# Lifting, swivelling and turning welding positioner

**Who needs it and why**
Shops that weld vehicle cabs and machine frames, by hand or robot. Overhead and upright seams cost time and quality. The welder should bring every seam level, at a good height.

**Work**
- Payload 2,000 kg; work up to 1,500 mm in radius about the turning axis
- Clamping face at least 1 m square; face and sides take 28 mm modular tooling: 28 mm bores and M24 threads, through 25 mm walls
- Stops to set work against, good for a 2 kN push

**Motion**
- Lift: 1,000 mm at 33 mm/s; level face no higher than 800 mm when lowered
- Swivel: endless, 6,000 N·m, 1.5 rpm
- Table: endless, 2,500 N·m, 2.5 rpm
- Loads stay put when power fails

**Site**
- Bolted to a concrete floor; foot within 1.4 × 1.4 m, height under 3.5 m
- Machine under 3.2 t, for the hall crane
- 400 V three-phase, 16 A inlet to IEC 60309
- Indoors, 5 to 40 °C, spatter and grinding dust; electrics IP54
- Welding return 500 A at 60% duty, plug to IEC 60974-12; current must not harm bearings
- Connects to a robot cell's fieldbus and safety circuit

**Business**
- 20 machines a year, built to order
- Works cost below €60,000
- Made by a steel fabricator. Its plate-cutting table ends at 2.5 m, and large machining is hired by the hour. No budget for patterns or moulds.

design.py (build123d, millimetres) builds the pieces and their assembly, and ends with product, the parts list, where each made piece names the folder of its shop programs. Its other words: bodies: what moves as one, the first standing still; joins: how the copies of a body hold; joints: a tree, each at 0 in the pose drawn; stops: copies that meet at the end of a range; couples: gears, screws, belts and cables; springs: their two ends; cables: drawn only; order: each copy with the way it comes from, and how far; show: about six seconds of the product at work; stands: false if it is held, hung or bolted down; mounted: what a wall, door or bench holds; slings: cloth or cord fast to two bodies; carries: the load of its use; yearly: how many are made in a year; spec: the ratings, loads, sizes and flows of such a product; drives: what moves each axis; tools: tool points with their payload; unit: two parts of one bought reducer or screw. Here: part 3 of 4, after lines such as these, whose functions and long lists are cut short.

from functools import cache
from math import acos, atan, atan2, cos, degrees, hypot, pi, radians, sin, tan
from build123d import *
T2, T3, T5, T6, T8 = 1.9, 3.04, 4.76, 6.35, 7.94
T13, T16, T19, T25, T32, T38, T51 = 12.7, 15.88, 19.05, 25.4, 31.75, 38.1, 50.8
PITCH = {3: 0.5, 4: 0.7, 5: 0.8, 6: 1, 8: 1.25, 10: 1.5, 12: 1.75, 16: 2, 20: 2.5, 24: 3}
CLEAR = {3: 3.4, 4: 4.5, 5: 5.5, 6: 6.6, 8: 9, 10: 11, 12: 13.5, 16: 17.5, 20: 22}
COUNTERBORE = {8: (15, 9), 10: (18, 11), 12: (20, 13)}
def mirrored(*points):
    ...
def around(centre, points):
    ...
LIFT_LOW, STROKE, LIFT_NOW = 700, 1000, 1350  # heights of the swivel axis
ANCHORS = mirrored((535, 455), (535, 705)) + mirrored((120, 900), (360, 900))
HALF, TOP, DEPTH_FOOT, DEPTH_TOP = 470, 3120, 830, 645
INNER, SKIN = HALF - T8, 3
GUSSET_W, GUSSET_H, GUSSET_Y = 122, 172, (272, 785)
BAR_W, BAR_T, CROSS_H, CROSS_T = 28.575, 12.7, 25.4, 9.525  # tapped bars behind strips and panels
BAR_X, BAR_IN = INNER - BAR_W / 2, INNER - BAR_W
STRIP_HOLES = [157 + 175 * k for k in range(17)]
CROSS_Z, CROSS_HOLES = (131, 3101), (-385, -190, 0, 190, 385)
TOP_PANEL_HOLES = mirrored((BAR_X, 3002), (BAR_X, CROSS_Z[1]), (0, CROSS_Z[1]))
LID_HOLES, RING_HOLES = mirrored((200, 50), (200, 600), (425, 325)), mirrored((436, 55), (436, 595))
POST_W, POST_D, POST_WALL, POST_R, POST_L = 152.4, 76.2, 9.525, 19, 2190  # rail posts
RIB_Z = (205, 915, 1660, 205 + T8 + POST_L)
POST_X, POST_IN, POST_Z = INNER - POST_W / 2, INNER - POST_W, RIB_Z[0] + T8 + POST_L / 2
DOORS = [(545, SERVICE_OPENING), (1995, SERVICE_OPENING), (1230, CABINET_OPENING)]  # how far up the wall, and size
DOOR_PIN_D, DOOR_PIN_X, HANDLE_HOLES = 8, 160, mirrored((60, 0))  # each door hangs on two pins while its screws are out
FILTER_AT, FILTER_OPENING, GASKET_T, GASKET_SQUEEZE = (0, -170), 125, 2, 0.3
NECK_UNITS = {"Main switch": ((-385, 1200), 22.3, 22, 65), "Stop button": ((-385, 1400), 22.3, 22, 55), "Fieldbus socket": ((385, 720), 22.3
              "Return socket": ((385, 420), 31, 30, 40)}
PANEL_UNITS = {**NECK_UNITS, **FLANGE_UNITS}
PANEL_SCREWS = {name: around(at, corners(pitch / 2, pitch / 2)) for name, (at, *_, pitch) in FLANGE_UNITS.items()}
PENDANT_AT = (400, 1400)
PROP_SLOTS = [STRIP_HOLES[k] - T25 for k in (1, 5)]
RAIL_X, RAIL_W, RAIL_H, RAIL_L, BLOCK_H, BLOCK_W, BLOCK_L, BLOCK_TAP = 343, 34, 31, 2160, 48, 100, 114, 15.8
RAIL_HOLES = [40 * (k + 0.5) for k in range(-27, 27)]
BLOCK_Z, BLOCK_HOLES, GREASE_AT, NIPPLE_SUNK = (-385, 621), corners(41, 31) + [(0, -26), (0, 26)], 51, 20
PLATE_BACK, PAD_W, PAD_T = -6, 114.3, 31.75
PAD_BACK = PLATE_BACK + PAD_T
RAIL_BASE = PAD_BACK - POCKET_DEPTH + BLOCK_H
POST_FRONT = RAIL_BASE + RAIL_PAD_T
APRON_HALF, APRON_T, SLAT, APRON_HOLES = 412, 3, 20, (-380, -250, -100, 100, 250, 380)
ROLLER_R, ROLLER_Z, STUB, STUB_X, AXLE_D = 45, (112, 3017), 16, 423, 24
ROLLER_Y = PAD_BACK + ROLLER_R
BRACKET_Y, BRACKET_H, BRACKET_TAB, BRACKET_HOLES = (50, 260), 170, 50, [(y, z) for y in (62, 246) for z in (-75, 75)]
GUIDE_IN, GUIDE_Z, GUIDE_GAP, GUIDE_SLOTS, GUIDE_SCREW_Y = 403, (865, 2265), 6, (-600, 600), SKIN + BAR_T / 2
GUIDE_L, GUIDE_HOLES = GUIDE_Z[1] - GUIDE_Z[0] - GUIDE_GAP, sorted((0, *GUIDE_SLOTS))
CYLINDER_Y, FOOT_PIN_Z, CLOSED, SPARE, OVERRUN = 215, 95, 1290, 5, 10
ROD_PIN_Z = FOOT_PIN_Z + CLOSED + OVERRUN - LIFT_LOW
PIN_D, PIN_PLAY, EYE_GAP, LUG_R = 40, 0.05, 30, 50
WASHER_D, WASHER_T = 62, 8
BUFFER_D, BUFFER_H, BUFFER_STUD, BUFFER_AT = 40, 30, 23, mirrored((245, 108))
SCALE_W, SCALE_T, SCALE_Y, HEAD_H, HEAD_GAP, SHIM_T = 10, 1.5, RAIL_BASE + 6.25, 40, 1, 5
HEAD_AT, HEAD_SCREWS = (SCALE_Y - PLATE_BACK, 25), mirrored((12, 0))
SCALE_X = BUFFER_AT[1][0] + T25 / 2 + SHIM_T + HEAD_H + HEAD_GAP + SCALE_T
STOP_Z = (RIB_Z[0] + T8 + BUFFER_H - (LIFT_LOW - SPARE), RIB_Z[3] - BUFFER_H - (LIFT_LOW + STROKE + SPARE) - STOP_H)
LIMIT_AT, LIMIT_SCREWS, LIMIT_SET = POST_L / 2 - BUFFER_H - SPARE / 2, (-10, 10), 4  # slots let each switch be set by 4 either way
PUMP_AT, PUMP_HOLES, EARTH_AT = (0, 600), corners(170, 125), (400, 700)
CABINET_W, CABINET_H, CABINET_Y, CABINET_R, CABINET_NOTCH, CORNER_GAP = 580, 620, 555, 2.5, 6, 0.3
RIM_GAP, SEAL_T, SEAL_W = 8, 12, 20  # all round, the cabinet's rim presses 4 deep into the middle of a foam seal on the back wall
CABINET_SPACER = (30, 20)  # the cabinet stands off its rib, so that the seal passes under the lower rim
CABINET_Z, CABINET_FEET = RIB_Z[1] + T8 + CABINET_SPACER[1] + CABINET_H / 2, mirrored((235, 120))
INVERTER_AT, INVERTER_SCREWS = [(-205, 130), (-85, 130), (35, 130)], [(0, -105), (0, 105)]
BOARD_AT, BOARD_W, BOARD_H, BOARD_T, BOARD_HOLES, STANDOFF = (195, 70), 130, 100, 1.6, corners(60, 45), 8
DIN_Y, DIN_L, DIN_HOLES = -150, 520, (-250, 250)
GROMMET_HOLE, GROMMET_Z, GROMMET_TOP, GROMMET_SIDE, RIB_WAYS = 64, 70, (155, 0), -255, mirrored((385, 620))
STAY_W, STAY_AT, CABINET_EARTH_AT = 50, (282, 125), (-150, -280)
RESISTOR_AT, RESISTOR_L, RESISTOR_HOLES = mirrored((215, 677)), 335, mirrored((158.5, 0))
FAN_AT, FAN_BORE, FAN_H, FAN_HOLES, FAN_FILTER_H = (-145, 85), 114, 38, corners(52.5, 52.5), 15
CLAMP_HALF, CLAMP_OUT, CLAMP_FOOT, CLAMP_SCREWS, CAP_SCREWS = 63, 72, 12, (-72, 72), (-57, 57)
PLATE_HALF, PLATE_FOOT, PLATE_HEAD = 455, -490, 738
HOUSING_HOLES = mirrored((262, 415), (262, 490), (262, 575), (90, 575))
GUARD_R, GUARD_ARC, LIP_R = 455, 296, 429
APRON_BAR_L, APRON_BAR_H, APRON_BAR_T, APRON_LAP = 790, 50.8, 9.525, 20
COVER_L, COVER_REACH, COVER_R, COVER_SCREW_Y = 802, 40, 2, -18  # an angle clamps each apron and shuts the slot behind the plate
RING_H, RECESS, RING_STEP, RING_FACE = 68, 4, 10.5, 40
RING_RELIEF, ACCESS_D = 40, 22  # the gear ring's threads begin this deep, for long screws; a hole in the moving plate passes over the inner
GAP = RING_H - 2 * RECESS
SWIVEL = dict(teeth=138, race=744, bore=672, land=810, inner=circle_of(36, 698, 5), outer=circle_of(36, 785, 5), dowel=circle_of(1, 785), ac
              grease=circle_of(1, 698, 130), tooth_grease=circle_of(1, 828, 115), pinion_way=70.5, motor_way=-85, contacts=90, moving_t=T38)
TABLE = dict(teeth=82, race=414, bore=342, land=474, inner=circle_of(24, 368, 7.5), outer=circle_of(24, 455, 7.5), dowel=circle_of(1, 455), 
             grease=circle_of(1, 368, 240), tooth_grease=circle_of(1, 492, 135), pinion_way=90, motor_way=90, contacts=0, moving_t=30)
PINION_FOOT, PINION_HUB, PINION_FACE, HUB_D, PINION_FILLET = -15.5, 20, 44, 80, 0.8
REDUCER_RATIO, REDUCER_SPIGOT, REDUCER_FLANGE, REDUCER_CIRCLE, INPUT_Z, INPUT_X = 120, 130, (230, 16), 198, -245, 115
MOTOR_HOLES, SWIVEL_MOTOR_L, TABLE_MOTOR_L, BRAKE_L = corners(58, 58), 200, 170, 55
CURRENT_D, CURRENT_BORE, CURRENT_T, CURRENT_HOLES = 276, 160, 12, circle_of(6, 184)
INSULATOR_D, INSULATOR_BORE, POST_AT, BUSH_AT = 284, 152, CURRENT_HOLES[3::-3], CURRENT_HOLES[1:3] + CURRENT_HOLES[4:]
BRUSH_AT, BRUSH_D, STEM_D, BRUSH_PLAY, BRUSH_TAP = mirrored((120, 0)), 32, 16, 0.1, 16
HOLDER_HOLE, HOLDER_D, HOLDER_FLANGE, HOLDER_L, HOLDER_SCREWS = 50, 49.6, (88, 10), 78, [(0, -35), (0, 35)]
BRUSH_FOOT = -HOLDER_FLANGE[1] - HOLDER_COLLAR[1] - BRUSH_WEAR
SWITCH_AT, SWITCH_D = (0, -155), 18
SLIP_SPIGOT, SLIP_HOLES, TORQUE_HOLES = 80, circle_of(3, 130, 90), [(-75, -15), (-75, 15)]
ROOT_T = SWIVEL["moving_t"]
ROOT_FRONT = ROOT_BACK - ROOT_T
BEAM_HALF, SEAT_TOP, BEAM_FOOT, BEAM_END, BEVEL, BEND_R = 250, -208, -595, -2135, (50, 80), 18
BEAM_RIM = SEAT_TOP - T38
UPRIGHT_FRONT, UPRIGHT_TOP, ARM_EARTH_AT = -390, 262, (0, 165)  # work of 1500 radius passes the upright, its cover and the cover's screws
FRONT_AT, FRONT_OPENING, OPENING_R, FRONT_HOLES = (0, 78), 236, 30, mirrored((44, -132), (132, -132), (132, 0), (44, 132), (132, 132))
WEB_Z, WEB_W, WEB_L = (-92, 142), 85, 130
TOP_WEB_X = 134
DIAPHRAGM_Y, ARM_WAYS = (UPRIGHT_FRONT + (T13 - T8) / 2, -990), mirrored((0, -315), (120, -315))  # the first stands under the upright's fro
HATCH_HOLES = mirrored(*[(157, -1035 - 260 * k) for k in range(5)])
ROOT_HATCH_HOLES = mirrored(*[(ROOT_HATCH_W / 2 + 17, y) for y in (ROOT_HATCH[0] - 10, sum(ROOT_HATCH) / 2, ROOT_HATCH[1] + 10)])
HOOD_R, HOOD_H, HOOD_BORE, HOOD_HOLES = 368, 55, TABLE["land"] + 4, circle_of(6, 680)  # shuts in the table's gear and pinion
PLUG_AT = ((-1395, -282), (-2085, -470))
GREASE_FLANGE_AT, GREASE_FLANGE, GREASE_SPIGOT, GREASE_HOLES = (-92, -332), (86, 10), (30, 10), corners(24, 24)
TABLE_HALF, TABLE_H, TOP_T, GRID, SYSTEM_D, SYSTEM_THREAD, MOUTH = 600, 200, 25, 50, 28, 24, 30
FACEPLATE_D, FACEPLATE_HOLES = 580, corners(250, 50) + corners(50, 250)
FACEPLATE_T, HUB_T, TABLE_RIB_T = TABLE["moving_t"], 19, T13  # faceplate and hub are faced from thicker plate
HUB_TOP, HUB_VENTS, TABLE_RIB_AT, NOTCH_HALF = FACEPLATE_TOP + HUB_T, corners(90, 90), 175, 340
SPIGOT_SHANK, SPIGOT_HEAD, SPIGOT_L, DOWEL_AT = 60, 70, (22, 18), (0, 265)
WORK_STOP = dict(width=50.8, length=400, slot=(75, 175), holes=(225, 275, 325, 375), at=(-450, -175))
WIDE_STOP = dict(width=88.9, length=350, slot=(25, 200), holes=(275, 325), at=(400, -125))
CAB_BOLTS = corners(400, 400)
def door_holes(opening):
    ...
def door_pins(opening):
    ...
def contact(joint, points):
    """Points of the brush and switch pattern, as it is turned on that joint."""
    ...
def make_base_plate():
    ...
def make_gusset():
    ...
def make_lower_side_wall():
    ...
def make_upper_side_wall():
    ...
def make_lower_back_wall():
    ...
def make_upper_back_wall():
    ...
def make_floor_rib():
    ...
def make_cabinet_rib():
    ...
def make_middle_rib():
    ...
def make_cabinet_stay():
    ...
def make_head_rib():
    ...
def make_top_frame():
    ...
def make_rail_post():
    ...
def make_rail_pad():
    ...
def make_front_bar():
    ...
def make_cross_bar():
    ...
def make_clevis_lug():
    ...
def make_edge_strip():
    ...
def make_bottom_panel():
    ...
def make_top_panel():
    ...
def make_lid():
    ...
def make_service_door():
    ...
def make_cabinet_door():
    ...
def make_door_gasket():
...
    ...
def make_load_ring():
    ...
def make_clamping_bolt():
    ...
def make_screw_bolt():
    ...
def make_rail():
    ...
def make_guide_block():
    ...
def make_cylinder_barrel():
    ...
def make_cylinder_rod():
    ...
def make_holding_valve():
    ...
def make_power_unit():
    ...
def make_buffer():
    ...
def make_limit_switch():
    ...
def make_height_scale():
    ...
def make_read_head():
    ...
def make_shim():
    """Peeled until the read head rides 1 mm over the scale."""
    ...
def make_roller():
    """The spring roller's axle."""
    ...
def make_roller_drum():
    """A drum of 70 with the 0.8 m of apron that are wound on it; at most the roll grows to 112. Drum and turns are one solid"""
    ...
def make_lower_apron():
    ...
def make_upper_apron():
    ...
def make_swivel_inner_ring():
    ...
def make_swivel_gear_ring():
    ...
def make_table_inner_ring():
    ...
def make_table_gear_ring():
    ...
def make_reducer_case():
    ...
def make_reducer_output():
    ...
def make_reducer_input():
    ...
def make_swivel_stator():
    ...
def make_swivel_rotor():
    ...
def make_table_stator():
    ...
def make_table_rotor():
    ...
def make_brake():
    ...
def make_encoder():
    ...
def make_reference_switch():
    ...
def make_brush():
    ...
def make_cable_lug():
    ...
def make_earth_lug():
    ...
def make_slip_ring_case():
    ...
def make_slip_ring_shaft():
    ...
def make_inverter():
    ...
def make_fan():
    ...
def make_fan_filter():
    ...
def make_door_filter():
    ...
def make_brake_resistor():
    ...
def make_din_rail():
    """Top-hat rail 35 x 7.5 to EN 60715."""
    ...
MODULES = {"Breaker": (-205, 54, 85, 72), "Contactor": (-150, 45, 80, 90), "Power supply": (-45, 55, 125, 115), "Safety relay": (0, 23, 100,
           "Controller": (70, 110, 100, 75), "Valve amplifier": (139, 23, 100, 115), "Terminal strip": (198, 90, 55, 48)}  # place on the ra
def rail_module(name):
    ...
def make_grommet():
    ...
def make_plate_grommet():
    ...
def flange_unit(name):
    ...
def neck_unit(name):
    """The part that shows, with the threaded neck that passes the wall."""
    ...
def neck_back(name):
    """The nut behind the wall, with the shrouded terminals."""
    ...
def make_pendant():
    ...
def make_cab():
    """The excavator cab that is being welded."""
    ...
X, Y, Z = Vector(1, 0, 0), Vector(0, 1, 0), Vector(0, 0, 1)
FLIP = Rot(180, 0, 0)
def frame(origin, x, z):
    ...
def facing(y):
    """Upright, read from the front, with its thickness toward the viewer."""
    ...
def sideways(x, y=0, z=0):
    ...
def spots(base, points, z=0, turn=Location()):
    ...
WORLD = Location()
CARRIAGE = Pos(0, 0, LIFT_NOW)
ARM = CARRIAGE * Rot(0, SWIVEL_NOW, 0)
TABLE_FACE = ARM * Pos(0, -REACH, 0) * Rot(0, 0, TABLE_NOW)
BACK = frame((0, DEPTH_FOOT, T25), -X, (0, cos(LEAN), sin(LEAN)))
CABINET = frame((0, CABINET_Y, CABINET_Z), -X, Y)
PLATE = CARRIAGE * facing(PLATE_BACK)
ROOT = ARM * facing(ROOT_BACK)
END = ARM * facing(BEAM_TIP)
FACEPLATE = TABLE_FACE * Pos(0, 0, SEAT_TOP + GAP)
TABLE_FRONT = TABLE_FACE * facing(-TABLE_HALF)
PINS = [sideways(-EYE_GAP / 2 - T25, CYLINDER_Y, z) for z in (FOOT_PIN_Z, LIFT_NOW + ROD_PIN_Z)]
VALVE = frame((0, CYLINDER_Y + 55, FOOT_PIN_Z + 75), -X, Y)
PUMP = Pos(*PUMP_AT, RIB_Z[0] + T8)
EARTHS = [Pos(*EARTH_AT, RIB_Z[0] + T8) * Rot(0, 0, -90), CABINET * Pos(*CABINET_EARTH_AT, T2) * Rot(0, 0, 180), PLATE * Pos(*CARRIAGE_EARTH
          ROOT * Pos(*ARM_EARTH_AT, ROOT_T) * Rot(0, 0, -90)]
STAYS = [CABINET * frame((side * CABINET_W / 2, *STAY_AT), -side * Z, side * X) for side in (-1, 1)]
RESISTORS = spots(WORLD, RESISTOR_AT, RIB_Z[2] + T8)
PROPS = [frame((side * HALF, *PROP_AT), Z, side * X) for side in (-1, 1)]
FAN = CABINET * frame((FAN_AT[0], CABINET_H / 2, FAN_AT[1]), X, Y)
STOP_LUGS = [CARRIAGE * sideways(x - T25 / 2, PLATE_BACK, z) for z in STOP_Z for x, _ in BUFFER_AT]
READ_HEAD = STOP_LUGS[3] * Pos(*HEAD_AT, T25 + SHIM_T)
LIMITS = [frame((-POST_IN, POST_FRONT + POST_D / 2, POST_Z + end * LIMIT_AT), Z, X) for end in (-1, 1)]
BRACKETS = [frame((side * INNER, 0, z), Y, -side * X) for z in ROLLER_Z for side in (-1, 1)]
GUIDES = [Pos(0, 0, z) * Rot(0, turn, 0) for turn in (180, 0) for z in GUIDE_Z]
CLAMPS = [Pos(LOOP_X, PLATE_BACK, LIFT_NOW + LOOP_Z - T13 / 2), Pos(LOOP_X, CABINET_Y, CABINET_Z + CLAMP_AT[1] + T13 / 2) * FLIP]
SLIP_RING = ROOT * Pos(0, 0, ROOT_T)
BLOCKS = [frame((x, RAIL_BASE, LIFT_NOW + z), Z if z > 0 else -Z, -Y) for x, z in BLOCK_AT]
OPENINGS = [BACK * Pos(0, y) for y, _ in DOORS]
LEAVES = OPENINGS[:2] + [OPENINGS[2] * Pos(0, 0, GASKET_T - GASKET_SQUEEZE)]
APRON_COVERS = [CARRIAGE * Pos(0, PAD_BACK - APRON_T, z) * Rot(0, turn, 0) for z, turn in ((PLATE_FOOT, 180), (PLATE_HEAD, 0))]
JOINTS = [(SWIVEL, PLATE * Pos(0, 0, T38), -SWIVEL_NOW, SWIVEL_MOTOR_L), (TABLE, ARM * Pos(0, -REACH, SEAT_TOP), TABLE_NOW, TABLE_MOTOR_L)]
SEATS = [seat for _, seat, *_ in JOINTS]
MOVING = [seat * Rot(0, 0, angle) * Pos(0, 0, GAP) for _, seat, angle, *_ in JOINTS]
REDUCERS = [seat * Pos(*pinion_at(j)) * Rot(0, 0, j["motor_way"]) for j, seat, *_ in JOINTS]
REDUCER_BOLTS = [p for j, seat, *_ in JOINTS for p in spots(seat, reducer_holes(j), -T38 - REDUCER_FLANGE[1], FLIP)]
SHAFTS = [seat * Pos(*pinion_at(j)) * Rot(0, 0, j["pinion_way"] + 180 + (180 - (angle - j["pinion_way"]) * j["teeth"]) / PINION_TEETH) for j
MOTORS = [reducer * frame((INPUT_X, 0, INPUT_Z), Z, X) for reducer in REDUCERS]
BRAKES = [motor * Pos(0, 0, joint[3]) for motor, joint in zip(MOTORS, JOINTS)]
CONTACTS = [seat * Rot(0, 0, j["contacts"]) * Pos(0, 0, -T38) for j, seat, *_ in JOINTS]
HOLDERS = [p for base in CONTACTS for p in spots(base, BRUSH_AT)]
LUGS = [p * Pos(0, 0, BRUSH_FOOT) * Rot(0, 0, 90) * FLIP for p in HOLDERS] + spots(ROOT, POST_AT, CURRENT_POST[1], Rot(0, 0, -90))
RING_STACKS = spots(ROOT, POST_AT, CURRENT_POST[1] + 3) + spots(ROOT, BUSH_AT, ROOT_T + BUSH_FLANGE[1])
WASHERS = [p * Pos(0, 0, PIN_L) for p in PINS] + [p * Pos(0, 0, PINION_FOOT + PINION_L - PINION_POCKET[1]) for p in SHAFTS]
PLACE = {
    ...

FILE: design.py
    "Anchor": spots(WORLD, ANCHORS, T25),
    "Gusset": [frame((side * HALF, y + side * T19 / 2 + T19 / 2, T25), side * X, -side * Y) for side in (-1, 1) for y in GUSSET_Y],
    "Lower side wall": [sideways(-HALF), sideways(INNER)],
    "Upper side wall": [sideways(-HALF), sideways(INNER)],
    "Lower back wall": [BACK * Pos(0, 0, -T5)],
    "Upper back wall": [BACK * Pos(0, 0, -T5)],
    "Floor rib": [Pos(0, 0, RIB_Z[0])],
    "Cabinet rib": [Pos(0, 0, RIB_Z[1])],
    "Middle rib": [Pos(0, 0, RIB_Z[2])],
    "Head rib": [Pos(0, 0, RIB_Z[3])],
    "Cabinet stay": STAYS,
    "Top frame": [Pos(0, 0, TOP - T16)],
    "Rail post": [frame((side * POST_X, POST_FRONT + POST_D / 2, POST_Z), -side * Z, -Y) for side in (-1, 1)],
    "Rail pad": [frame((side * RAIL_X, RAIL_BASE, POST_Z), -side * Z, -Y) for side in (-1, 1)],
    "Front bar": [frame((side * BAR_X, SKIN + BAR_T / 2, 0), Z, side * Y) for side in (-1, 1)],
    "Cross bar": spots(facing(SKIN + CROSS_T / 2), [(0, z) for z in CROSS_Z]),
    "Clevis lug": [sideways(x, CYLINDER_Y, FOOT_PIN_Z) for x in (-EYE_GAP / 2 - T25, EYE_GAP / 2)],
    "Edge strip": [frame((side * BAR_X, SKIN / 2, 0), Z, side * Y) for side in (-1, 1)],
    "Strip screw": spots(facing(0), mirrored(*[(BAR_X, z) for z in STRIP_HOLES])),
    "Bottom panel": [facing(SKIN)],
    "Top panel": [facing(SKIN)],
    "Panel screw": spots(facing(SKIN), [(x, CROSS_Z[0]) for x in CROSS_HOLES] + TOP_PANEL_HOLES, T3),
    "Lid": [Pos(0, 0, TOP)],
    "Lid screw": spots(WORLD, LID_HOLES, TOP + T2),
    "Load ring": [Pos(x, y, TOP + T2) * Rot(0, 0, 180 * (x > 0)) for x, y in RING_HOLES],
    "Load ring bolt": spots(WORLD, RING_HOLES, TOP + T2 + 22),
    "Service prop": PROPS,
    "Prop screw": [p for base in PROPS for p in spots(base, [(z, 0) for z in PROP_SLOTS], T32)],
    "Door pin": [p for base, (_, opening) in zip(OPENINGS, DOORS) for p in spots(base, door_pins(opening), -T5)],
    "Service door": LEAVES[:2],
    "Cabinet door": LEAVES[2:],
    "Door gasket": OPENINGS[2:],
    "Door filter": spots(LEAVES[2], [FILTER_AT], T2),
    "Door handle": [base * Pos(0, 0, T2) for base in LEAVES],
    "Handle screw": [p for base in LEAVES for p in spots(base, HANDLE_HOLES, 0, FLIP)],
    "Door screw": [p for base, (_, opening) in zip(LEAVES, DOORS) for p in spots(base, door_holes(opening), T2)],
    "Apron guide": GUIDES,
    "Guide screw, thread lock": [p * frame((GUIDE_IN, GUIDE_SCREW_Y, z), Y, -X) for p in GUIDES for z in GUIDE_HOLES],
    "Roller bracket": BRACKETS,
    "Bracket screw": [p for base in BRACKETS for p in spots(base, BRACKET_HOLES, -T8, FLIP)],

    "Roller": [Pos(0, ROLLER_Y, z) for z in ROLLER_Z],
    "Roller drum": [Pos(0, ROLLER_Y, z) for z in ROLLER_Z],
    "Roller screw": spots(facing(ROLLER_Y - STUB / 2), mirrored(*[(STUB_X, z) for z in ROLLER_Z])),
    "Lower apron": [frame((0, PAD_BACK, ROLLER_Z[0]), X, -Y)],
    "Upper apron": [frame((0, PAD_BACK, ROLLER_Z[1]), -X, -Y)],
    "Apron cover": APRON_COVERS,
    "Cover screw": [p for base in APRON_COVERS for p in spots(base, mirrored((RAIL_X, COVER_SCREW_Y)), T2)],
    "Apron screw": spots(CARRIAGE * facing(PAD_BACK), [(x, z) for z in (PLATE_FOOT - APRON_LAP / 2, PLATE_HEAD + APRON_LAP / 2) for x in APRON_HOLES], APRON_T + T2),
    # lift
    "Rail": [frame((side * RAIL_X, RAIL_BASE, POST_Z), Z, -Y) for side in (-1, 1)],
    "Rail screw": spots(facing(RAIL_BASE), mirrored(*[(RAIL_X, POST_Z + z) for z in RAIL_HOLES]), RAIL_H - COUNTERBORE[8][1]),
    "Guide block": BLOCKS,
    "Block nipple": [p * Pos(GREASE_AT, 0, BLOCK_H - 0.5) for p in BLOCKS],
    "Cylinder barrel": [Pos(0, CYLINDER_Y, FOOT_PIN_Z)],
    "Cylinder rod": [Pos(0, CYLINDER_Y, LIFT_NOW + ROD_PIN_Z)],
    "Cylinder pin": PINS,
    "End washer": WASHERS,
    "Washer screw": [p * Pos(0, 0, WASHER_T) for p in WASHERS],
    "Holding valve": [VALVE],
    "Valve screw": spots(VALVE, mirrored((42, 0)), 45),
    "Power unit": [PUMP],
    "Pump screw": spots(PUMP, PUMP_HOLES, 6),
    "Buffer": spots(WORLD, BUFFER_AT, RIB_Z[0] + T8) + spots(WORLD, BUFFER_AT, RIB_Z[3], FLIP),
    "Limit switch": LIMITS,
    "Limit screw": [p for base in LIMITS for p in spots(base, [(x, 0) for x in LIMIT_SCREWS], 30)],
    "Height scale": [frame((SCALE_X, SCALE_Y, LIFT_LOW + STROKE / 2 + STOP_Z[1] + HEAD_AT[1]), Z, -X)],
    "Read head": [READ_HEAD],
    "Shim": [READ_HEAD * Pos(0, 0, -SHIM_T)],
    "Read head screw": spots(READ_HEAD, HEAD_SCREWS, -T25 - SHIM_T, FLIP),
    # controls
    "Cabinet": [CABINET],
    "Cabinet seal": [OPENINGS[2] * Pos(0, 0, -T5 - SEAL_T)],
    "Cabinet spacer": spots(Pos(0, CABINET_Y, RIB_Z[1] + T8), CABINET_FEET),
    "Cabinet screw": spots(Pos(0, CABINET_Y, RIB_Z[1] + T8), CABINET_FEET, CABINET_SPACER[1] + T2),
    "Stay screw": [p * Pos(0, 0, -T2) * FLIP for p in STAYS],
    "Clinch nut": spots(CABINET, INVERTER_HOLES + DIN_RAIL_HOLES, 0, FLIP) + spots(CABINET, CLAMP_HOLES, T2) + spots(FAN, FAN_HOLES, -T2, FLIP),
    "Earth nut": spots(CABINET, [CABINET_EARTH_AT], 0, FLIP),
    "Inverter": spots(CABINET, INVERTER_AT, T2),
    "Inverter screw": spots(CABINET, INVERTER_HOLES, T2 + 4),
    "Brake resistor": RESISTORS,
    "Resistor screw": [p for base in RESISTORS for p in spots(base, RESISTOR_HOLES, 3)],
    "DIN rail": spots(CABINET, [(0, DIN_Y)], T2),
    "DIN rail screw": spots(CABINET, DIN_RAIL_HOLES, T2 + 1),
    **{name: spots(CABINET, [(x + 47 * k, DIN_Y) for k in range(1 + (name == "Contactor"))], T2) for name, (x, *_) in MODULES.items()},
    "Standoff": spots(CABINET, around(BOARD_AT, BOARD_HOLES)),
    "Driver board": spots(CABINET, [BOARD_AT], STANDOFF),
    "Board screw": spots(CABINET, around(BOARD_AT, BOARD_HOLES), STANDOFF + BOARD_T),
    "Grommet": [CABINET * frame((x, CABINET_H / 2, GROMMET_Z), X, -Y) for x in GROMMET_TOP]
    + [CABINET * frame((side * CABINET_W / 2, GROMMET_SIDE, GROMMET_Z), Y, -side * X) for side in (-1, 1)],
    "Plate grommet": spots(WORLD, RIB_WAYS, RIB_Z[1]) + [p for y in DIAPHRAGM_Y for p in spots(ARM * facing(y + T8), ARM_WAYS)],
    **{name: spots(BACK, [at]) for name, (at, *_) in PANEL_UNITS.items()},
    **{f"{name} back": spots(BACK, [at], -T5) for name, (at, *_) in NECK_UNITS.items()},
    "Inlet screw": spots(BACK, PANEL_SCREWS["Mains inlet"], 4),
    "Socket screw": spots(BACK, PANEL_SCREWS["Pendant socket"] + PANEL_SCREWS["Cell socket"], 4),
    "Earth lug": EARTHS,
    "Earth washer": [p * Pos(0, 0, 1) for p in EARTHS],
    "Earth screw": [p * Pos(0, 0, 1.7) for p in EARTHS],
    "Fan": [FAN],
    "Fan filter": [FAN * Pos(0, 0, FAN_H)],
    "Fan screw": spots(FAN, FAN_HOLES, FAN_H + FAN_FILTER_H),
    "Pendant": spots(BACK, [PENDANT_AT]),
    "Cable clamp": CLAMPS,
    "Clamp screw": [p * frame((x, CLAMP_FOOT, T13 / 2), X, Y) for p in CLAMPS for x in CLAMP_SCREWS],
    "Clamp cap": CLAMPS,
    "Cap screw": [p * frame((x, CLAMP_OUT + CLAMP_FOOT, T13 / 2), X, Y) for p in CLAMPS for x in CAP_SCREWS],
    # carriage
    "Carriage plate": [PLATE],
    "Block pad": [frame((side * RAIL_X, PLATE_BACK + PAD_T / 2, LIFT_NOW), Z, Y) for side in (-1, 1)],
    "Block screw": spots(PLATE, BLOCK_SCREWS, T38 - COUNTERBORE[10][1]),
    "Grease nipple": spots(PLATE, SWIVEL["grease"] + SWIVEL["tooth_grease"], 0, FLIP) + spots(SEATS[1], TABLE["tooth_grease"], -T38, FLIP)
    + spots(END, [GREASE_FLANGE_AT], T13 + GREASE_FLANGE[1]),
    "Apron bar": [PLATE * Pos(0, z + way * (APRON_LAP - APRON_BAR_H / 2), -PAD_T - APRON_BAR_T / 2) * Rot(0, 0, 90 - 90 * way) for z, way in ((PLATE_FOOT, -1), (PLATE_HEAD, 1))],
    "Cheek": [CARRIAGE * sideways(x, CYLINDER_Y, ROD_PIN_Z) for x in (-EYE_GAP / 2 - T25, EYE_GAP / 2)],
    "Stop lug": STOP_LUGS,
    "Pinion housing": [SEATS[0]],
    "Guard band": [SEATS[0] * Rot(0, 0, 360 - GUARD_ARC / 2) * frame((0, -GUARD_R, T51), X, Y)],
    "Guard lip": [SEATS[0] * Pos(0, 0, T51)],
    "Pinion cover": [SEATS[0] * Pos(0, 0, T51)],
    "Pinion cover screw": spots(SEATS[0], HOUSING_HOLES, T51 + T3),
    "Slip ring case": [SLIP_RING],
    "Slip ring shaft": [SEATS[0] * Pos(0, 0, GAP + ROOT_T)],
    "Slip ring screw": spots(SLIP_RING, SLIP_HOLES, 10),
    "Torque arm": [SEATS[0]],
    "Torque arm screw, thread lock": spots(SEATS[0], TORQUE_HOLES, T3),
    # both rotary joints, the swivel's copies first
    "Swivel inner ring": [SEATS[0] * Pos(0, 0, -RECESS)],
    "Table inner ring": [SEATS[1] * Pos(0, 0, -RECESS)],
    "Swivel gear ring": [MOVING[0] * Pos(0, 0, RECESS - RING_H)],
    "Table gear ring": [MOVING[1] * Pos(0, 0, RECESS - RING_H)],
    "Inner ring screw": [p for j, seat, *_ in JOINTS for p in spots(seat, j["inner"], RING_H - RING_STEP - COUNTERBORE[12][1] - RECESS)],
    "Gear ring screw": spots(MOVING[0], SWIVEL["outer"], ROOT_T - COUNTERBORE[12][1]),
    "Faceplate screw": spots(MOVING[1], TABLE["outer"], FACEPLATE_T - COUNTERBORE[12][1]),
    "Ring dowel": [p for j, base in zip((SWIVEL, TABLE), MOVING) for p in spots(base, j["dowel"], RECESS - 18)],
    "Reducer case": REDUCERS,
    "Reducer output": SHAFTS,
    "Reducer input": MOTORS,
    "Reducer washer": REDUCER_BOLTS,
    "Reducer screw": [p * Pos(0, 0, 2.5) for p in REDUCER_BOLTS],
    "Pinion": [p * Pos(0, 0, PINION_FOOT) for p in SHAFTS],
    "Swivel stator": MOTORS[:1],
    "Swivel rotor": MOTORS[:1],
    "Swivel brake": BRAKES[:1],
    "Swivel encoder": [BRAKES[0] * Pos(0, 0, BRAKE_L)],
    "Table stator": MOTORS[1:],
    "Table rotor": MOTORS[1:],
    "Table brake": BRAKES[1:],
    "Table encoder": [BRAKES[1] * Pos(0, 0, BRAKE_L)],
    "Motor screw": [p for base in MOTORS for p in spots(base, MOTOR_HOLES, 12)],
    "Current ring": [p * FLIP for p in MOVING],
    "Ring insulator": MOVING[:1],
    "Current post": spots(ROOT, POST_AT),
    "Ring bush": spots(ROOT, BUSH_AT, ROOT_T, FLIP),
    "Ring bolt": spots(ROOT, POST_AT + BUSH_AT, -CURRENT_T, FLIP),
    "Ring washer": RING_STACKS,
    "Ring nut": [p * Pos(0, 0, 1.6) for p in RING_STACKS],
    "Current ring screw": spots(MOVING[1], CURRENT_HOLES, -CURRENT_T, FLIP),
    "Brush holder": HOLDERS,
    "Brush": HOLDERS,
    "Brush spring": HOLDERS,
    "Holder washer": [p for base in HOLDERS for p in spots(base, HOLDER_SCREWS, -HOLDER_FLANGE[1], FLIP)],
    "Holder screw": [p for base in HOLDERS for p in spots(base, HOLDER_SCREWS, -HOLDER_FLANGE[1] - 1.6, FLIP)],
    "Cable lug": LUGS,
    "Lug screw": [p * Pos(0, 0, 3) for p in LUGS[:len(HOLDERS)]],
    "Reference switch": [base * Pos(*SWITCH_AT) for base in CONTACTS],
    "Reference screw": [p for j, base in zip((SWIVEL, TABLE), MOVING) for p in spots(base, contact(j, [SWITCH_AT]), 0, FLIP)],
    # arm
    "Root plate": [ROOT],
    "Access plug": spots(ROOT, SWIVEL["access"], ROOT_T),
    "Beam": [ARM * Pos(0, 0, BEAM_FOOT)],
    "Diaphragm": [ARM * facing(y + T8) * Pos(0, BEAM_FOOT) for y in DIAPHRAGM_Y],
    "Deck": [ARM * Pos(0, 0, BEAM_RIM)],
    "Upright": [ARM * facing(UPRIGHT_FRONT + T13)],
    "Upright side": [ARM * sideways(x) for x in (-BEAM_HALF, BEAM_HALF - T13)],
    "Upright cap": [ARM * Pos(0, 0, UPRIGHT_TOP)],
    "Web": [ARM * frame((side * BEAM_HALF, ROOT_FRONT, z + T13 * (side > 0)), side * X, -side * Z) for side in (-1, 1) for z in WEB_Z]
    + [ARM * frame((side * TOP_WEB_X - T13 / 2, ROOT_FRONT, UPRIGHT_TOP + T8), Z, X) for side in (-1, 1)],
    "Seat plate": [SEATS[1] * Pos(0, 0, -T38)],
    "Hood band": [SEATS[1] * frame((0, -HOOD_R, HOOD_H), X, Y)],
    "Hood lid": [SEATS[1] * Pos(0, 0, HOOD_H)],
    "Hood post": spots(SEATS[1], HOOD_HOLES),
    "Hood screw": spots(SEATS[1], HOOD_HOLES, HOOD_H + T2),
    "End plate": [END],
    "Grease flange": spots(END, [GREASE_FLANGE_AT], T13),
    "Grease flange screw": spots(END, around(GREASE_FLANGE_AT, GREASE_HOLES), T13 + GREASE_FLANGE[1]),
    "Front cover": spots(ARM * facing(UPRIGHT_FRONT), [FRONT_AT]),
    "Front cover screw": spots(ARM * facing(UPRIGHT_FRONT), around(FRONT_AT, FRONT_HOLES), T2),
    "Hatch cover": [ARM * Pos(0, 0, BEAM_FOOT - T2)],
    "Root cover": [ARM * Pos(0, 0, BEAM_FOOT - T2)],
    "Hatch screw": spots(ARM, HATCH_HOLES + ROOT_HATCH_HOLES, BEAM_FOOT - T2, FLIP),
    "Blanking screw": spots(ARM * sideways(-BEAM_HALF), PLUG_AT, 0, FLIP),
    # table
    "Faceplate": [FACEPLATE],
    "Spigot": [FACEPLATE * Pos(0, 0, FACEPLATE_T)],
    "Dowel": spots(FACEPLATE, [DOWEL_AT], FACEPLATE_T - 18),
    "Hub plate": [FACEPLATE * Pos(0, 0, FACEPLATE_T)],
    "Table screw": spots(TABLE_FACE, FACEPLATE_HOLES, HUB_TOP),
    "Table top": [TABLE_FACE * Pos(0, 0, -TOP_T)],
    "Table side": [TABLE_FACE * Rot(0, 0, 90 * k) * facing(T25 - TABLE_HALF) for k in range(4)],
    "Long rib": [TABLE_FACE * facing(side * TABLE_RIB_AT + TABLE_RIB_T / 2) for side in (-1, 1)],
    "Cross rib": [TABLE_FACE * sideways(side * TABLE_RIB_AT - TABLE_RIB_T / 2) for side in (-1, 1)],
    "Guard plate": [TABLE_FACE * Pos(0, 0, -TABLE_H - T2) * Rot(0, 0, turn) for turn in (0, 180)],
    "Guard screw": spots(TABLE_FACE, GUARD_HOLES, -TABLE_H - T2, FLIP),
    "Work stop": spots(TABLE_FRONT, [WORK_STOP["at"]], 0, Rot(0, 0, 90)),
    "Wide stop": spots(TABLE_FRONT, [WIDE_STOP["at"]], 0, Rot(0, 0, 90)),
    "Clamping bolt": spots(TABLE_FRONT, [(WORK_STOP["at"][0], -GRID), (WORK_STOP["at"][0], -3 * GRID), (WIDE_STOP["at"][0], -2 * GRID)], T25),
    "Screw bolt": spots(TABLE_FRONT, [(WIDE_STOP["at"][0], -GRID)], T25),
    "Cab": [TABLE_FACE],
    "Cab bolt": spots(TABLE_FACE, CAB_BOLTS, 6),
}

SCREWS = {  # standard, diameter, length. Socket cap screws are grade 10.9, the rails' 12.9; all on the carriage, arm, table and power unit go in with threadlocker.
    "Strip screw": ("ISO7380", 6, 16), "Panel screw": ("ISO7380", 6, 16), "Lid screw": ("ISO7380", 6, 16), "Load ring bolt": ("ISO4017", 16, 45),
    "Door screw": ("ISO7380", 6, 10), "Guide screw, thread lock": ("ISO10642", 4, 40), "Bracket screw": ("ISO7380", 8, 16), "Roller screw": ("ISO4762", 6, 25),
    "Apron screw": ("ISO7380", 6, 12), "Rail screw": ("ISO4762", 8, 35), "Washer screw": ("ISO10642", 10, 25), "Valve screw": ("ISO4762", 8, 60),
    "Pump screw": ("ISO4762", 8, 16), "Limit screw": ("ISO4762", 5, 40), "Read head screw": ("ISO4762", 6, 45), "Cabinet screw": ("ISO7380", 8, 30),
    "Stay screw": ("ISO7380", 6, 10), "Resistor screw": ("ISO4762", 5, 12), "Inverter screw": ("ISO7380", 4, 10), "DIN rail screw": ("ISO7380", 4, 8),
    "Board screw": ("ISO7045", 3, 6), "Inlet screw": ("ISO7380", 4, 10), "Socket screw": ("ISO7045", 3, 10), "Earth screw": ("ISO4762", 6, 12), "Clamp screw": ("ISO4762", 4, 20),
    "Cap screw": ("ISO4762", 4, 25), "Block screw": ("ISO4762", 10, 70), "Pinion cover screw": ("ISO7380", 6, 10), "Slip ring screw": ("ISO4762", 6, 25),
    "Torque arm screw, thread lock": ("ISO7380", 6, 10), "Handle screw": ("ISO7380", 6, 10), "Inner ring screw": ("ISO4762", 12, 70), "Faceplate screw": ("ISO4762", 12, 70),
    "Gear ring screw": ("ISO4762", 12, 80), "Reducer screw": ("ISO4762", 12, 40), "Motor screw": ("ISO4762", 10, 25), "Current ring screw": ("ISO10642", 8, 25),
    "Holder screw": ("ISO4762", 6, 25), "Fan screw": ("ISO4762", 4, 60), "Lug screw": ("ISO4762", 8, 16), "Reference screw": ("ISO4762", 8, 16),
    "Grease flange screw": ("ISO4762", 6, 20), "Front cover screw": ("ISO7380", 6, 10), "Hatch screw": ("ISO7380", 6, 10), "Hood screw": ("ISO7380", 6, 10), "Cover screw": ("ISO7380", 6, 10), "Ring bolt": ("ISO10642", 8, 80),
    "Blanking screw": ("ISO7380", 10, 12), "Prop screw": ("ISO4762", 6, 50), "Table screw": ("ISO4762", 16, 40), "Guard screw": ("ISO7380", 6, 10), "Cab bolt": ("ISO4017", 24, 40),
}

if __name__ == "__main__":
    assembly = Compound(children=[
        *[p * make_base_plate() for p in PLACE["Base plate"]],  # Base plate
        *[p * make_anchor() for p in PLACE["Anchor"]],  # Anchor
        *[p * make_gusset() for p in PLACE["Gusset"]],  # Gusset
        *[p * make_lower_side_wall() for p in PLACE["Lower side wall"]],  # Lower side wall
        *[p * make_upper_side_wall() for p in PLACE["Upper side wall"]],  # Upper side wall
        *[p * make_lower_back_wall() for p in PLACE["Lower back wall"]],  # Lower back wall
        *[p * make_upper_back_wall() for p in PLACE["Upper back wall"]],  # Upper back wall
        *[p * make_floor_rib() for p in PLACE["Floor rib"]],  # Floor rib
        *[p * make_cabinet_rib() for p in PLACE["Cabinet rib"]],  # Cabinet rib
        *[p * make_middle_rib() for p in PLACE["Middle rib"]],  # Middle rib
        *[p * make_head_rib() for p in PLACE["Head rib"]],  # Head rib
        *[p * make_cabinet_stay() for p in PLACE["Cabinet stay"]],  # Cabinet stay
        *[p * make_top_frame() for p in PLACE["Top frame"]],  # Top frame
        *[p * make_rail_post() for p in PLACE["Rail post"]],  # Rail post
        *[p * make_rail_pad() for p in PLACE["Rail pad"]],  # Rail pad
        *[p * make_front_bar() for p in PLACE["Front bar"]],  # Front bar
        *[p * make_cross_bar() for p in PLACE["Cross bar"]],  # Cross bar
        *[p * make_clevis_lug() for p in PLACE["Clevis lug"]],  # Clevis lug
        *[p * make_edge_strip() for p in PLACE["Edge strip"]],  # Edge strip
        *[p * screw(*SCREWS["Strip screw"]) for p in PLACE["Strip screw"]],  # Strip screw
        *[p * make_bottom_panel() for p in PLACE["Bottom panel"]],  # Bottom panel
        *[p * make_top_panel() for p in PLACE["Top panel"]],  # Top panel
        *[p * screw(*SCREWS["Panel screw"]) for p in PLACE["Panel screw"]],  # Panel screw
        *[p * make_lid() for p in PLACE["Lid"]],  # Lid
        *[p * screw(*SCREWS["Lid screw"]) for p in PLACE["Lid screw"]],  # Lid screw
        *[p * make_load_ring() for p in PLACE["Load ring"]],  # Load ring
        *[p * screw(*SCREWS["Load ring bolt"]) for p in PLACE["Load ring bolt"]],  # Load ring bolt
        *[p * make_service_prop() for p in PLACE["Service prop"]],  # Service prop
        *[p * screw(*SCREWS["Prop screw"]) for p in PLACE["Prop screw"]],  # Prop screw
        *[p * make_door_pin() for p in PLACE["Door pin"]],  # Door pin
        *[p * make_service_door() for p in PLACE["Service door"]],  # Service door
        *[p * make_cabinet_door() for p in PLACE["Cabinet door"]],  # Cabinet door
        *[p * make_door_gasket() for p in PLACE["Door gasket"]],  # Door gasket
        *[p * make_door_filter() for p in PLACE["Door filter"]],  # Door filter
        *[p * make_door_handle() for p in PLACE["Door handle"]],  # Door handle
        *[p * screw(*SCREWS["Handle screw"]) for p in PLACE["Handle screw"]],  # Handle screw
        *[p * screw(*SCREWS["Door screw"]) for p in PLACE["Door screw"]],  # Door screw
        *[p * make_apron_guide() for p in PLACE["Apron guide"]],  # Apron guide
        *[p * screw(*SCREWS["Guide screw, thread lock"]) for p in PLACE["Guide screw, thread lock"]],  # Guide screw, thread lock
        *[p * make_roller_bracket() for p in PLACE["Roller bracket"]],  # Roller bracket
        *[p * screw(*SCREWS["Bracket screw"]) for p in PLACE["Bracket screw"]],  # Bracket screw
        *[p * make_roller() for p in PLACE["Roller"]],  # Roller
        *[p * make_roller_drum() for p in PLACE["Roller drum"]],  # Roller drum
        *[p * screw(*SCREWS["Roller screw"]) for p in PLACE["Roller screw"]],  # Roller screw
        *[p * make_lower_apron() for p in PLACE["Lower apron"]],  # Lower apron
        *[p * make_upper_apron() for p in PLACE["Upper apron"]],  # Upper apron
        *[p * make_apron_cover() for p in PLACE["Apron cover"]],  # Apron cover
        *[p * screw(*SCREWS["Cover screw"]) for p in PLACE["Cover screw"]],  # Cover screw
        *[p * screw(*SCREWS["Apron screw"]) for p in PLACE["Apron screw"]],  # Apron screw
        *[p * make_rail() for p in PLACE["Rail"]],  # Rail
        *[p * screw(*SCREWS["Rail screw"]) for p in PLACE["Rail screw"]],  # Rail screw
        *[p * make_guide_block() for p in PLACE["Guide block"]],  # Guide block
        *[p * make_block_nipple() for p in PLACE["Block nipple"]],  # Block nipple
        *[p * make_cylinder_barrel() for p in PLACE["Cylinder barrel"]],  # Cylinder barrel
        *[p * make_cylinder_rod() for p in PLACE["Cylinder rod"]],  # Cylinder rod
        *[p * make_cylinder_pin() for p in PLACE["Cylinder pin"]],  # Cylinder pin
        *[p * make_end_washer() for p in PLACE["End washer"]],  # End washer
        *[p * screw(*SCREWS["Washer screw"]) for p in PLACE["Washer screw"]],  # Washer screw
        *[p * make_holding_valve() for p in PLACE["Holding valve"]],  # Holding valve
        *[p * screw(*SCREWS["Valve screw"]) for p in PLACE["Valve screw"]],  # Valve screw
        *[p * make_power_unit() for p in PLACE["Power unit"]],  # Power unit
        *[p * screw(*SCREWS["Pump screw"]) for p in PLACE["Pump screw"]],  # Pump screw
        *[p * make_buffer() for p in PLACE["Buffer"]],  # Buffer
        *[p * make_limit_switch() for p in PLACE["Limit switch"]],  # Limit switch
        *[p * screw(*SCREWS["Limit screw"]) for p in PLACE["Limit screw"]],  # Limit screw
        *[p * make_height_scale() for p in PLACE["Height scale"]],  # Height scale
        *[p * make_read_head() for p in PLACE["Read head"]],  # Read head
        *[p * make_shim() for p in PLACE["Shim"]],  # Shim
        *[p * screw(*SCREWS["Read head screw"]) for p in PLACE["Read head screw"]],  # Read head screw
        *[p * make_cabinet() for p in PLACE["Cabinet"]],  # Cabinet
        *[p * make_cabinet_seal() for p in PLACE["Cabinet seal"]],  # Cabinet seal
        *[p * washer(CLEAR[8], *CABINET_SPACER) for p in PLACE["Cabinet spacer"]],  # Cabinet spacer
        *[p * screw(*SCREWS["Cabinet screw"]) for p in PLACE["Cabinet screw"]],  # Cabinet screw
        *[p * screw(*SCREWS["Stay screw"]) for p in PLACE["Stay screw"]],  # Stay screw
        *[p * make_clinch_nut() for p in PLACE["Clinch nut"]],  # Clinch nut
        *[p * make_earth_nut() for p in PLACE["Earth nut"]],  # Earth nut
        *[p * make_inverter() for p in PLACE["Inverter"]],  # Inverter
        *[p * screw(*SCREWS["Inverter screw"]) for p in PLACE["Inverter screw"]],  # Inverter screw
        *[p * make_brake_resistor() for p in PLACE["Brake resistor"]],  # Brake resistor
        *[p * screw(*SCREWS["Resistor screw"]) for p in PLACE["Resistor screw"]],  # Resistor screw
        *[p * make_din_rail() for p in PLACE["DIN rail"]],  # DIN rail
        *[p * screw(*SCREWS["DIN rail screw"]) for p in PLACE["DIN rail screw"]],  # DIN rail screw
        *[p * rail_module("Breaker") for p in PLACE["Breaker"]],  # Breaker
        *[p * rail_module("Contactor") for p in PLACE["Contactor"]],  # Contactor
        *[p * rail_module("Power supply") for p in PLACE["Power supply"]],  # Power supply
        *[p * rail_module("Safety relay") for p in PLACE["Safety relay"]],  # Safety relay
        *[p * rail_module("Controller") for p in PLACE["Controller"]],  # Controller
        *[p * rail_module("Valve amplifier") for p in PLACE["Valve amplifier"]],  # Valve amplifier
        *[p * rail_module("Terminal strip") for p in PLACE["Terminal strip"]],  # Terminal strip
        *[p * make_standoff() for p in PLACE["Standoff"]],  # Standoff
        *[p * make_driver_board() for p in PLACE["Driver board"]],  # Driver board
        *[p * screw(*SCREWS["Board screw"]) for p in PLACE["Board screw"]],  # Board screw
        *[p * make_grommet() for p in PLACE["Grommet"]],  # Grommet
        *[p * make_plate_grommet() for p in PLACE["Plate grommet"]],  # Plate grommet
        *[p * flange_unit("Mains inlet") for p in PLACE["Mains inlet"]],  # Mains inlet
        *[p * neck_unit("Main switch") for p in PLACE["Main switch"]],  # Main switch
        *[p * neck_back("Main switch") for p in PLACE["Main switch back"]],  # Main switch back
        *[p * neck_unit("Return socket") for p in PLACE["Return socket"]],  # Return socket
        *[p * neck_back("Return socket") for p in PLACE["Return socket back"]],  # Return socket back
        *[p * flange_unit("Pendant socket") for p in PLACE["Pendant socket"]],  # Pendant socket
        *[p * neck_unit("Stop button") for p in PLACE["Stop button"]],  # Stop button
        *[p * neck_back("Stop button") for p in PLACE["Stop button back"]],  # Stop button back
        *[p * flange_unit("Cell socket") for p in PLACE["Cell socket"]],  # Cell socket
        *[p * neck_unit("Fieldbus socket") for p in PLACE["Fieldbus socket"]],  # Fieldbus socket
        *[p * neck_back("Fieldbus socket") for p in PLACE["Fieldbus socket back"]],  # Fieldbus socket back
        *[p * screw(*SCREWS["Inlet screw"]) for p in PLACE["Inlet screw"]],  # Inlet screw
        *[p * screw(*SCREWS["Socket screw"]) for p in PLACE["Socket screw"]],  # Socket screw
        *[p * make_earth_lug() for p in PLACE["Earth lug"]],  # Earth lug
        *[p * make_earth_washer() for p in PLACE["Earth washer"]],  # Earth washer
        *[p * screw(*SCREWS["Earth screw"]) for p in PLACE["Earth screw"]],  # Earth screw
        *[p * make_fan() for p in PLACE["Fan"]],  # Fan
        *[p * make_fan_filter() for p in PLACE["Fan filter"]],  # Fan filter

        *[p * screw(*SCREWS["Fan screw"]) for p in PLACE["Fan screw"]],  # Fan screw
        *[p * make_pendant() for p in PLACE["Pendant"]],  # Pendant
        *[p * make_cable_clamp() for p in PLACE["Cable clamp"]],  # Cable clamp
        *[p * screw(*SCREWS["Clamp screw"]) for p in PLACE["Clamp screw"]],  # Clamp screw
        *[p * make_clamp_cap() for p in PLACE["Clamp cap"]],  # Clamp cap
        *[p * screw(*SCREWS["Cap screw"]) for p in PLACE["Cap screw"]],  # Cap screw
        *[p * make_carriage_plate() for p in PLACE["Carriage plate"]],  # Carriage plate
        *[p * make_block_pad() for p in PLACE["Block pad"]],  # Block pad
        *[p * screw(*SCREWS["Block screw"]) for p in PLACE["Block screw"]],  # Block screw
        *[p * make_grease_nipple() for p in PLACE["Grease nipple"]],  # Grease nipple
        *[p * make_apron_bar() for p in PLACE["Apron bar"]],  # Apron bar
        *[p * make_cheek() for p in PLACE["Cheek"]],  # Cheek
        *[p * make_stop_lug() for p in PLACE["Stop lug"]],  # Stop lug
        *[p * make_pinion_housing() for p in PLACE["Pinion housing"]],  # Pinion housing
        *[p * make_guard_band() for p in PLACE["Guard band"]],  # Guard band
        *[p * make_guard_lip() for p in PLACE["Guard lip"]],  # Guard lip
        *[p * make_pinion_cover() for p in PLACE["Pinion cover"]],  # Pinion cover
        *[p * screw(*SCREWS["Pinion cover screw"]) for p in PLACE["Pinion cover screw"]],  # Pinion cover screw
        *[p * make_slip_ring_case() for p in PLACE["Slip ring case"]],  # Slip ring case
        *[p * make_slip_ring_shaft() for p in PLACE["Slip ring shaft"]],  # Slip ring shaft
        *[p * screw(*SCREWS["Slip ring screw"]) for p in PLACE["Slip ring screw"]],  # Slip ring screw
        *[p * make_torque_arm() for p in PLACE["Torque arm"]],  # Torque arm
        *[p * screw(*SCREWS["Torque arm screw, thread lock"]) for p in PLACE["Torque arm screw, thread lock"]],  # Torque arm screw, thread lock
        *[p * make_swivel_inner_ring() for p in PLACE["Swivel inner ring"]],  # Swivel inner ring
        *[p * make_table_inner_ring() for p in PLACE["Table inner ring"]],  # Table inner ring
        *[p * make_swivel_gear_ring() for p in PLACE["Swivel gear ring"]],  # Swivel gear ring
        *[p * make_table_gear_ring() for p in PLACE["Table gear ring"]],  # Table gear ring
        *[p * screw(*SCREWS["Inner ring screw"]) for p in PLACE["Inner ring screw"]],  # Inner ring screw
        *[p * screw(*SCREWS["Gear ring screw"]) for p in PLACE["Gear ring screw"]],  # Gear ring screw
        *[p * screw(*SCREWS["Faceplate screw"]) for p in PLACE["Faceplate screw"]],  # Faceplate screw
        *[p * make_dowel() for p in PLACE["Ring dowel"]],  # Ring dowel
        *[p * make_reducer_case() for p in PLACE["Reducer case"]],  # Reducer case
        *[p * make_reducer_output() for p in PLACE["Reducer output"]],  # Reducer output
        *[p * make_reducer_input() for p in PLACE["Reducer input"]],  # Reducer input
        *[p * washer(13, 24, 2.5) for p in PLACE["Reducer washer"]],  # Reducer washer
        *[p * screw(*SCREWS["Reducer screw"]) for p in PLACE["Reducer screw"]],  # Reducer screw
        *[p * make_pinion() for p in PLACE["Pinion"]],  # Pinion
        *[p * make_swivel_stator() for p in PLACE["Swivel stator"]],  # Swivel stator
        *[p * make_swivel_rotor() for p in PLACE["Swivel rotor"]],  # Swivel rotor
        *[p * make_brake() for p in PLACE["Swivel brake"]],  # Swivel brake
        *[p * make_encoder() for p in PLACE["Swivel encoder"]],  # Swivel encoder
        *[p * make_table_stator() for p in PLACE["Table stator"]],  # Table stator
        *[p * make_table_rotor() for p in PLACE["Table rotor"]],  # Table rotor
        *[p * make_brake() for p in PLACE["Table brake"]],  # Table brake
        *[p * make_encoder() for p in PLACE["Table encoder"]],  # Table encoder
        *[p * screw(*SCREWS["Motor screw"]) for p in PLACE["Motor screw"]],  # Motor screw
        *[p * make_current_ring() for p in PLACE["Current ring"]],  # Current ring
        *[p * make_ring_insulator() for p in PLACE["Ring insulator"]],  # Ring insulator
        *[p * make_current_post() for p in PLACE["Current post"]],  # Current post
        *[p * make_ring_bush() for p in PLACE["Ring bush"]],  # Ring bush
        *[p * screw(*SCREWS["Ring bolt"]) for p in PLACE["Ring bolt"]],  # Ring bolt
        *[p * washer(8.4, 16, 1.6) for p in PLACE["Ring washer"]],  # Ring washer
        *[p * make_ring_nut() for p in PLACE["Ring nut"]],  # Ring nut
        *[p * screw(*SCREWS["Current ring screw"]) for p in PLACE["Current ring screw"]],  # Current ring screw
        *[p * make_brush_holder() for p in PLACE["Brush holder"]],  # Brush holder
        *[p * make_brush() for p in PLACE["Brush"]],  # Brush
        *[p * make_brush_spring() for p in PLACE["Brush spring"]],  # Brush spring
        *[p * washer(6.4, 18, 1.6) for p in PLACE["Holder washer"]],  # Holder washer
        *[p * screw(*SCREWS["Holder screw"]) for p in PLACE["Holder screw"]],  # Holder screw
        *[p * make_cable_lug() for p in PLACE["Cable lug"]],  # Cable lug
        *[p * screw(*SCREWS["Lug screw"]) for p in PLACE["Lug screw"]],  # Lug screw
        *[p * make_reference_switch() for p in PLACE["Reference switch"]],  # Reference switch
        *[p * screw(*SCREWS["Reference screw"]) for p in PLACE["Reference screw"]],  # Reference screw
        *[p * make_root_plate() for p in PLACE["Root plate"]],  # Root plate
        *[p * make_access_plug() for p in PLACE["Access plug"]],  # Access plug
        *[p * make_beam() for p in PLACE["Beam"]],  # Beam
        *[p * make_diaphragm() for p in PLACE["Diaphragm"]],  # Diaphragm
        *[p * make_deck() for p in PLACE["Deck"]],  # Deck
        *[p * make_upright() for p in PLACE["Upright"]],  # Upright
        *[p * make_upright_side() for p in PLACE["Upright side"]],  # Upright side
        *[p * make_upright_cap() for p in PLACE["Upright cap"]],  # Upright cap
        *[p * make_web() for p in PLACE["Web"]],  # Web
        *[p * make_seat_plate() for p in PLACE["Seat plate"]],  # Seat plate
        *[p * make_hood_band() for p in PLACE["Hood band"]],  # Hood band
        *[p * make_hood_lid() for p in PLACE["Hood lid"]],  # Hood lid
        *[p * make_hood_post() for p in PLACE["Hood post"]],  # Hood post
        *[p * screw(*SCREWS["Hood screw"]) for p in PLACE["Hood screw"]],  # Hood screw
        *[p * make_end_plate() for p in PLACE["End plate"]],  # End plate
        *[p * make_grease_flange() for p in PLACE["Grease flange"]],  # Grease flange
        *[p * screw(*SCREWS["Grease flange screw"]) for p in PLACE["Grease flange screw"]],  # Grease flange screw
        *[p * make_front_cover() for p in PLACE["Front cover"]],  # Front cover
        *[p * screw(*SCREWS["Front cover screw"]) for p in PLACE["Front cover screw"]],  # Front cover screw
        *[p * make_hatch_cover() for p in PLACE["Hatch cover"]],  # Hatch cover
        *[p * make_root_cover() for p in PLACE["Root cover"]],  # Root cover
        *[p * screw(*SCREWS["Hatch screw"]) for p in PLACE["Hatch screw"]],  # Hatch screw
        *[p * screw(*SCREWS["Blanking screw"]) for p in PLACE["Blanking screw"]],  # Blanking screw
        *[p * make_faceplate() for p in PLACE["Faceplate"]],  # Faceplate
        *[p * make_spigot() for p in PLACE["Spigot"]],  # Spigot
        *[p * make_dowel() for p in PLACE["Dowel"]],  # Dowel
        *[p * make_hub_plate() for p in PLACE["Hub plate"]],  # Hub plate
        *[p * screw(*SCREWS["Table screw"]) for p in PLACE["Table screw"]],  # Table screw
        *[p * make_table_top() for p in PLACE["Table top"]],  # Table top
        *[p * make_table_side() for p in PLACE["Table side"]],  # Table side
        *[p * make_long_rib() for p in PLACE["Long rib"]],  # Long rib
        *[p * make_cross_rib() for p in PLACE["Cross rib"]],  # Cross rib
        *[p * make_guard_plate() for p in PLACE["Guard plate"]],  # Guard plate
        *[p * screw(*SCREWS["Guard screw"]) for p in PLACE["Guard screw"]],  # Guard screw
        *[p * make_work_stop() for p in PLACE["Work stop"]],  # Work stop
        *[p * make_wide_stop() for p in PLACE["Wide stop"]],  # Wide stop
        *[p * make_clamping_bolt() for p in PLACE["Clamping bolt"]],  # Clamping bolt
        *[p * make_screw_bolt() for p in PLACE["Screw bolt"]],  # Screw bolt
        *[p * make_cab() for p in PLACE["Cab"]],  # Cab
        *[p * screw(*SCREWS["Cab bolt"]) for p in PLACE["Cab bolt"]],  # Cab bolt
    ])

# ---------------------------------------------------------------- product

def every(*names):
    return [f"{name}-{k + 1}" for name in names for k in range(len(PLACE[name]))]


def nth(k, *names):
    return [f"{name}-{k}" for name in names]


def half(k, *names):
    """The swivel's (1) or the table's (2) copies of pieces that both joints have."""
    share = lambda name: len(SWIVEL["inner"]) if name == "Inner ring screw" else len(BRUSH_AT) if name == "Cable lug" else len(PLACE[name]) // 2
    return [c for name in names for c in (every(name)[:share(name)] if k == 1 else every(name)[share(name):2 * share(name)])]


def point(base, x=0, y=0, z=0):
    return [round(v, 3) for v in (base * Pos(x, y, z)).position]


def way(base, v=Z):
    return [round(c, 6) for c in (base * Pos(v)).position - base.position]


def made(material, finish, *names):
    return {name: {"folder": name.lower().replace(" ", "_"), "material": material, "finish": finish} for name in names}


def bought(what, finish, grams, **more):
    return {"bought": what, "finish": finish, "grams": grams, **more}


def tapped(d, points, z0, z1, plane=Plane.XY, male=False, pitch=None):
    return [{"male": male, "d": d, "pitch": pitch or PITCH[d], "from": point(plane.location, x, y, z0), "to": point(plane.location, x, y, z1)} for x, y in points]


def stud(d, z0, z1, pitch=None):
    return tapped(d, [(0, 0)], z0, z1, male=True, pitch=pitch)


def joined(how, firsts, seconds):
    return [[a, b, how] for a in firsts for b in seconds]


def paired(how, firsts, seconds):
    return [[a, b, how] for a, b in zip(firsts, seconds)]


def put(copies, direction=None, travel=60, base=WORLD):
    return {"put": copies, **({"from": way(base, direction), "travel": travel} if direction else {})}


def led(copies, *moves, base=WORLD):
    return {"put": copies, "path": [way(base, Vector(move)) for move in moves]}


def each(copies, bases, direction=Z, travel=60):
    """One step for each copy, along its own axis."""
    return [put([c], direction, travel, base) for c, base in zip(copies, bases)]


S355, S235, DC01, C45 = "structural steel S355", "mild steel S235", "steel DC01", "steel C45"
GREY, RED, BLACK, BRIGHT = "#d3dad9 paint", "#f43a1c paint", "blackened steel", "steel"
CYLINDER = f"hydraulic cylinder, bore 80, rod 56, stroke {STROKE + 2 * OVERRUN}, 100 bar, with spherical eyes and wiper"
POWER_UNIT = "hydraulic power unit with motor 400 V 2.2 kW, 10 l/min at 100 bar, tank, filter, relief valve and proportional lowering valve 24 V"
SWIVEL_RING = "four-point slewing bearing, raceway 744, sealed, external gear 138 teeth module 6, hardened"
TABLE_RING = "four-point slewing bearing, raceway 414, sealed, external gear 82 teeth module 6, hardened"
REDUCER = f"precision bevel planetary reducer {REDUCER_RATIO}:1, 1000 N m, backlash 4 arcmin, with splined shaft and eccentric spigot"
SWIVEL_MOTOR = "servo motor 400 V 1.5 kW 1500 rpm 9.6 N m, with spring brake 24 V 20 N m and absolute encoder"
TABLE_MOTOR = "servo motor 400 V 1.1 kW 1500 rpm 7 N m, with spring brake 24 V 20 N m and absolute encoder"
SLIP = "slip ring, 4 ways 400 V 16 A and 12 ways 24 V 2 A"
APRON = "roll-up apron cover, webbing faced with 20 mm aluminium slats, on a spring roller"
NECKED = {"Main switch": "main switch 400 V 25 A, 3 poles, for one hole 22.3", "Stop button": "emergency stop button 24 V, two channels, for one hole 22.3",
          "Fieldbus socket": "keyed fieldbus socket RJ45, IP67, for one hole 22.3", "Return socket": "insulated welding return socket 500 A"}
AXIS = [(0, 0)]

pieces = {
    **made(S355, GREY, "Base plate", "Gusset", "Lower side wall", "Upper side wall", "Lower back wall", "Upper back wall", "Floor rib", "Cabinet rib", "Middle rib",
           "Head rib", "Cabinet stay", "Top frame", "Rail post", "Rail pad", "Clevis lug"),
    **made(S235, GREY, "Front bar", "Cross bar", "Edge strip", "Roller bracket"),
    **made(DC01, GREY, "Bottom panel", "Top panel", "Lid", "Service door", "Cabinet door", "Cabinet"),
    **made("rubber EPDM", "black rubber", "Door gasket"),
    **made("foam", "black rubber", "Cabinet seal"),
    **made(S355, RED, "Carriage plate", "Block pad", "Cheek", "Stop lug", "Root plate", "Beam", "Diaphragm", "Deck", "Upright", "Upright side", "Upright cap", "Web", "Seat plate", "End plate", "Service prop"),
    **made(S235, RED, "Apron bar", "Pinion housing", "Guard band", "Guard lip", "Grease flange"),
    **made(DC01, RED, "Pinion cover", "Front cover", "Hatch cover", "Root cover", "Hood band", "Hood lid"),
    **made(S355, BRIGHT, "Table top", "Table side", "Long rib", "Cross rib", "Hub plate"),
    **made(S355, BLACK, "Faceplate"),
    **made(DC01, "zinc steel", "Guard plate", "Apron cover"),
    **made(C45, BLACK, "Work stop", "Wide stop", "Spigot", "End washer"),
    **made("alloy steel 42CrMo4", BLACK, "Cylinder pin"),
    **made("case-hardening steel 16MnCr5", BRIGHT, "Pinion"),
    **made("HDPE", "#17936a plastic", "Apron guide"),
    **made("acetal (POM)", "black plastic", "Cable clamp", "Clamp cap"),
    **made("phenolic laminate", "#7a4a22 plastic", "Brush holder", "Ring insulator", "Ring bush"),
    **made("copper", "copper", "Current ring", "Current post"),
    **made("spring steel", BRIGHT, "Brush spring"),
    **made("stainless steel 304", "stainless steel", "Torque arm"),
    **made("FR4", "green plastic", "Driver board"),
    **{name: {"bought": f"{standard} M{d}x{length}", "finish": GREY if name == "Bracket screw" else BLACK} for name, (standard, d, length) in SCREWS.items()},
    "Holder washer": bought("large washer ISO 7093 M6", "zinc steel", 3),
    "Earth washer": bought("toothed lock washer DIN 6797 A 6.4", "zinc steel", 0.3),
    "Cabinet spacer": bought(f"spacer sleeve for M8, {CABINET_SPACER[0]} x {CABINET_SPACER[1]}", "zinc steel", 100),
    "Reducer washer": {"bought": "ISO7089 M12"},
    "Ring washer": {"bought": "ISO7089 M8"},
    "Ring nut": {"bought": "ISO7040 M8"},
    "Dowel": {"bought": "ISO2338 12x30"},
    "Ring dowel": {"bought": "ISO2338 12x30"},
    "Door pin": {"bought": f"ISO2338 {DOOR_PIN_D}x24"},
    "Door handle": bought("bow handle, 120 between M6 threads", "black plastic", 60, threads=tapped(6, HANDLE_HOLES, 0, 12)),
    "Hood post": bought(f"hexagon spacer M6 x {HOOD_H}, male and female", "zinc steel", 36, threads=stud(6, 0, -10) + tapped(6, AXIS, HOOD_H, HOOD_H - 12)),
    "Access plug": bought(f"silicone blanking plug for hole {ACCESS_D}", "red rubber", 5, material="silicone"),
    "Brush": bought("copper-graphite current brush, 32 round, 300 A, with copper stem", "#6b4a3a plastic", 395, threads=tapped(8, AXIS, BRUSH_FOOT, BRUSH_FOOT + BRUSH_TAP)),
    "Block nipple": bought("grease nipple DIN 71412 A M6, with extension tube", "zinc steel", 20, threads=stud(6, 0, -6)),
    "Standoff": {"bought": f"STANDOFF M3x{STANDOFF}"},
    "Clinch nut": {"bought": "CLINCH M4"},
    "Earth nut": {"bought": "CLINCH M6"},
    "Shim": bought("laminated peel shim 5 mm", "stainless steel", 40),
    "Anchor": bought("bonded anchor M20 x 260 with washer and nut", BLACK, 230),
    "Load ring": bought("load ring M16, 1.5 t", "#d8281c paint", 350),
    "Grease nipple": bought("grease nipple DIN 71412 A M8", "zinc steel", 5, threads=stud(8, 0, -6)),
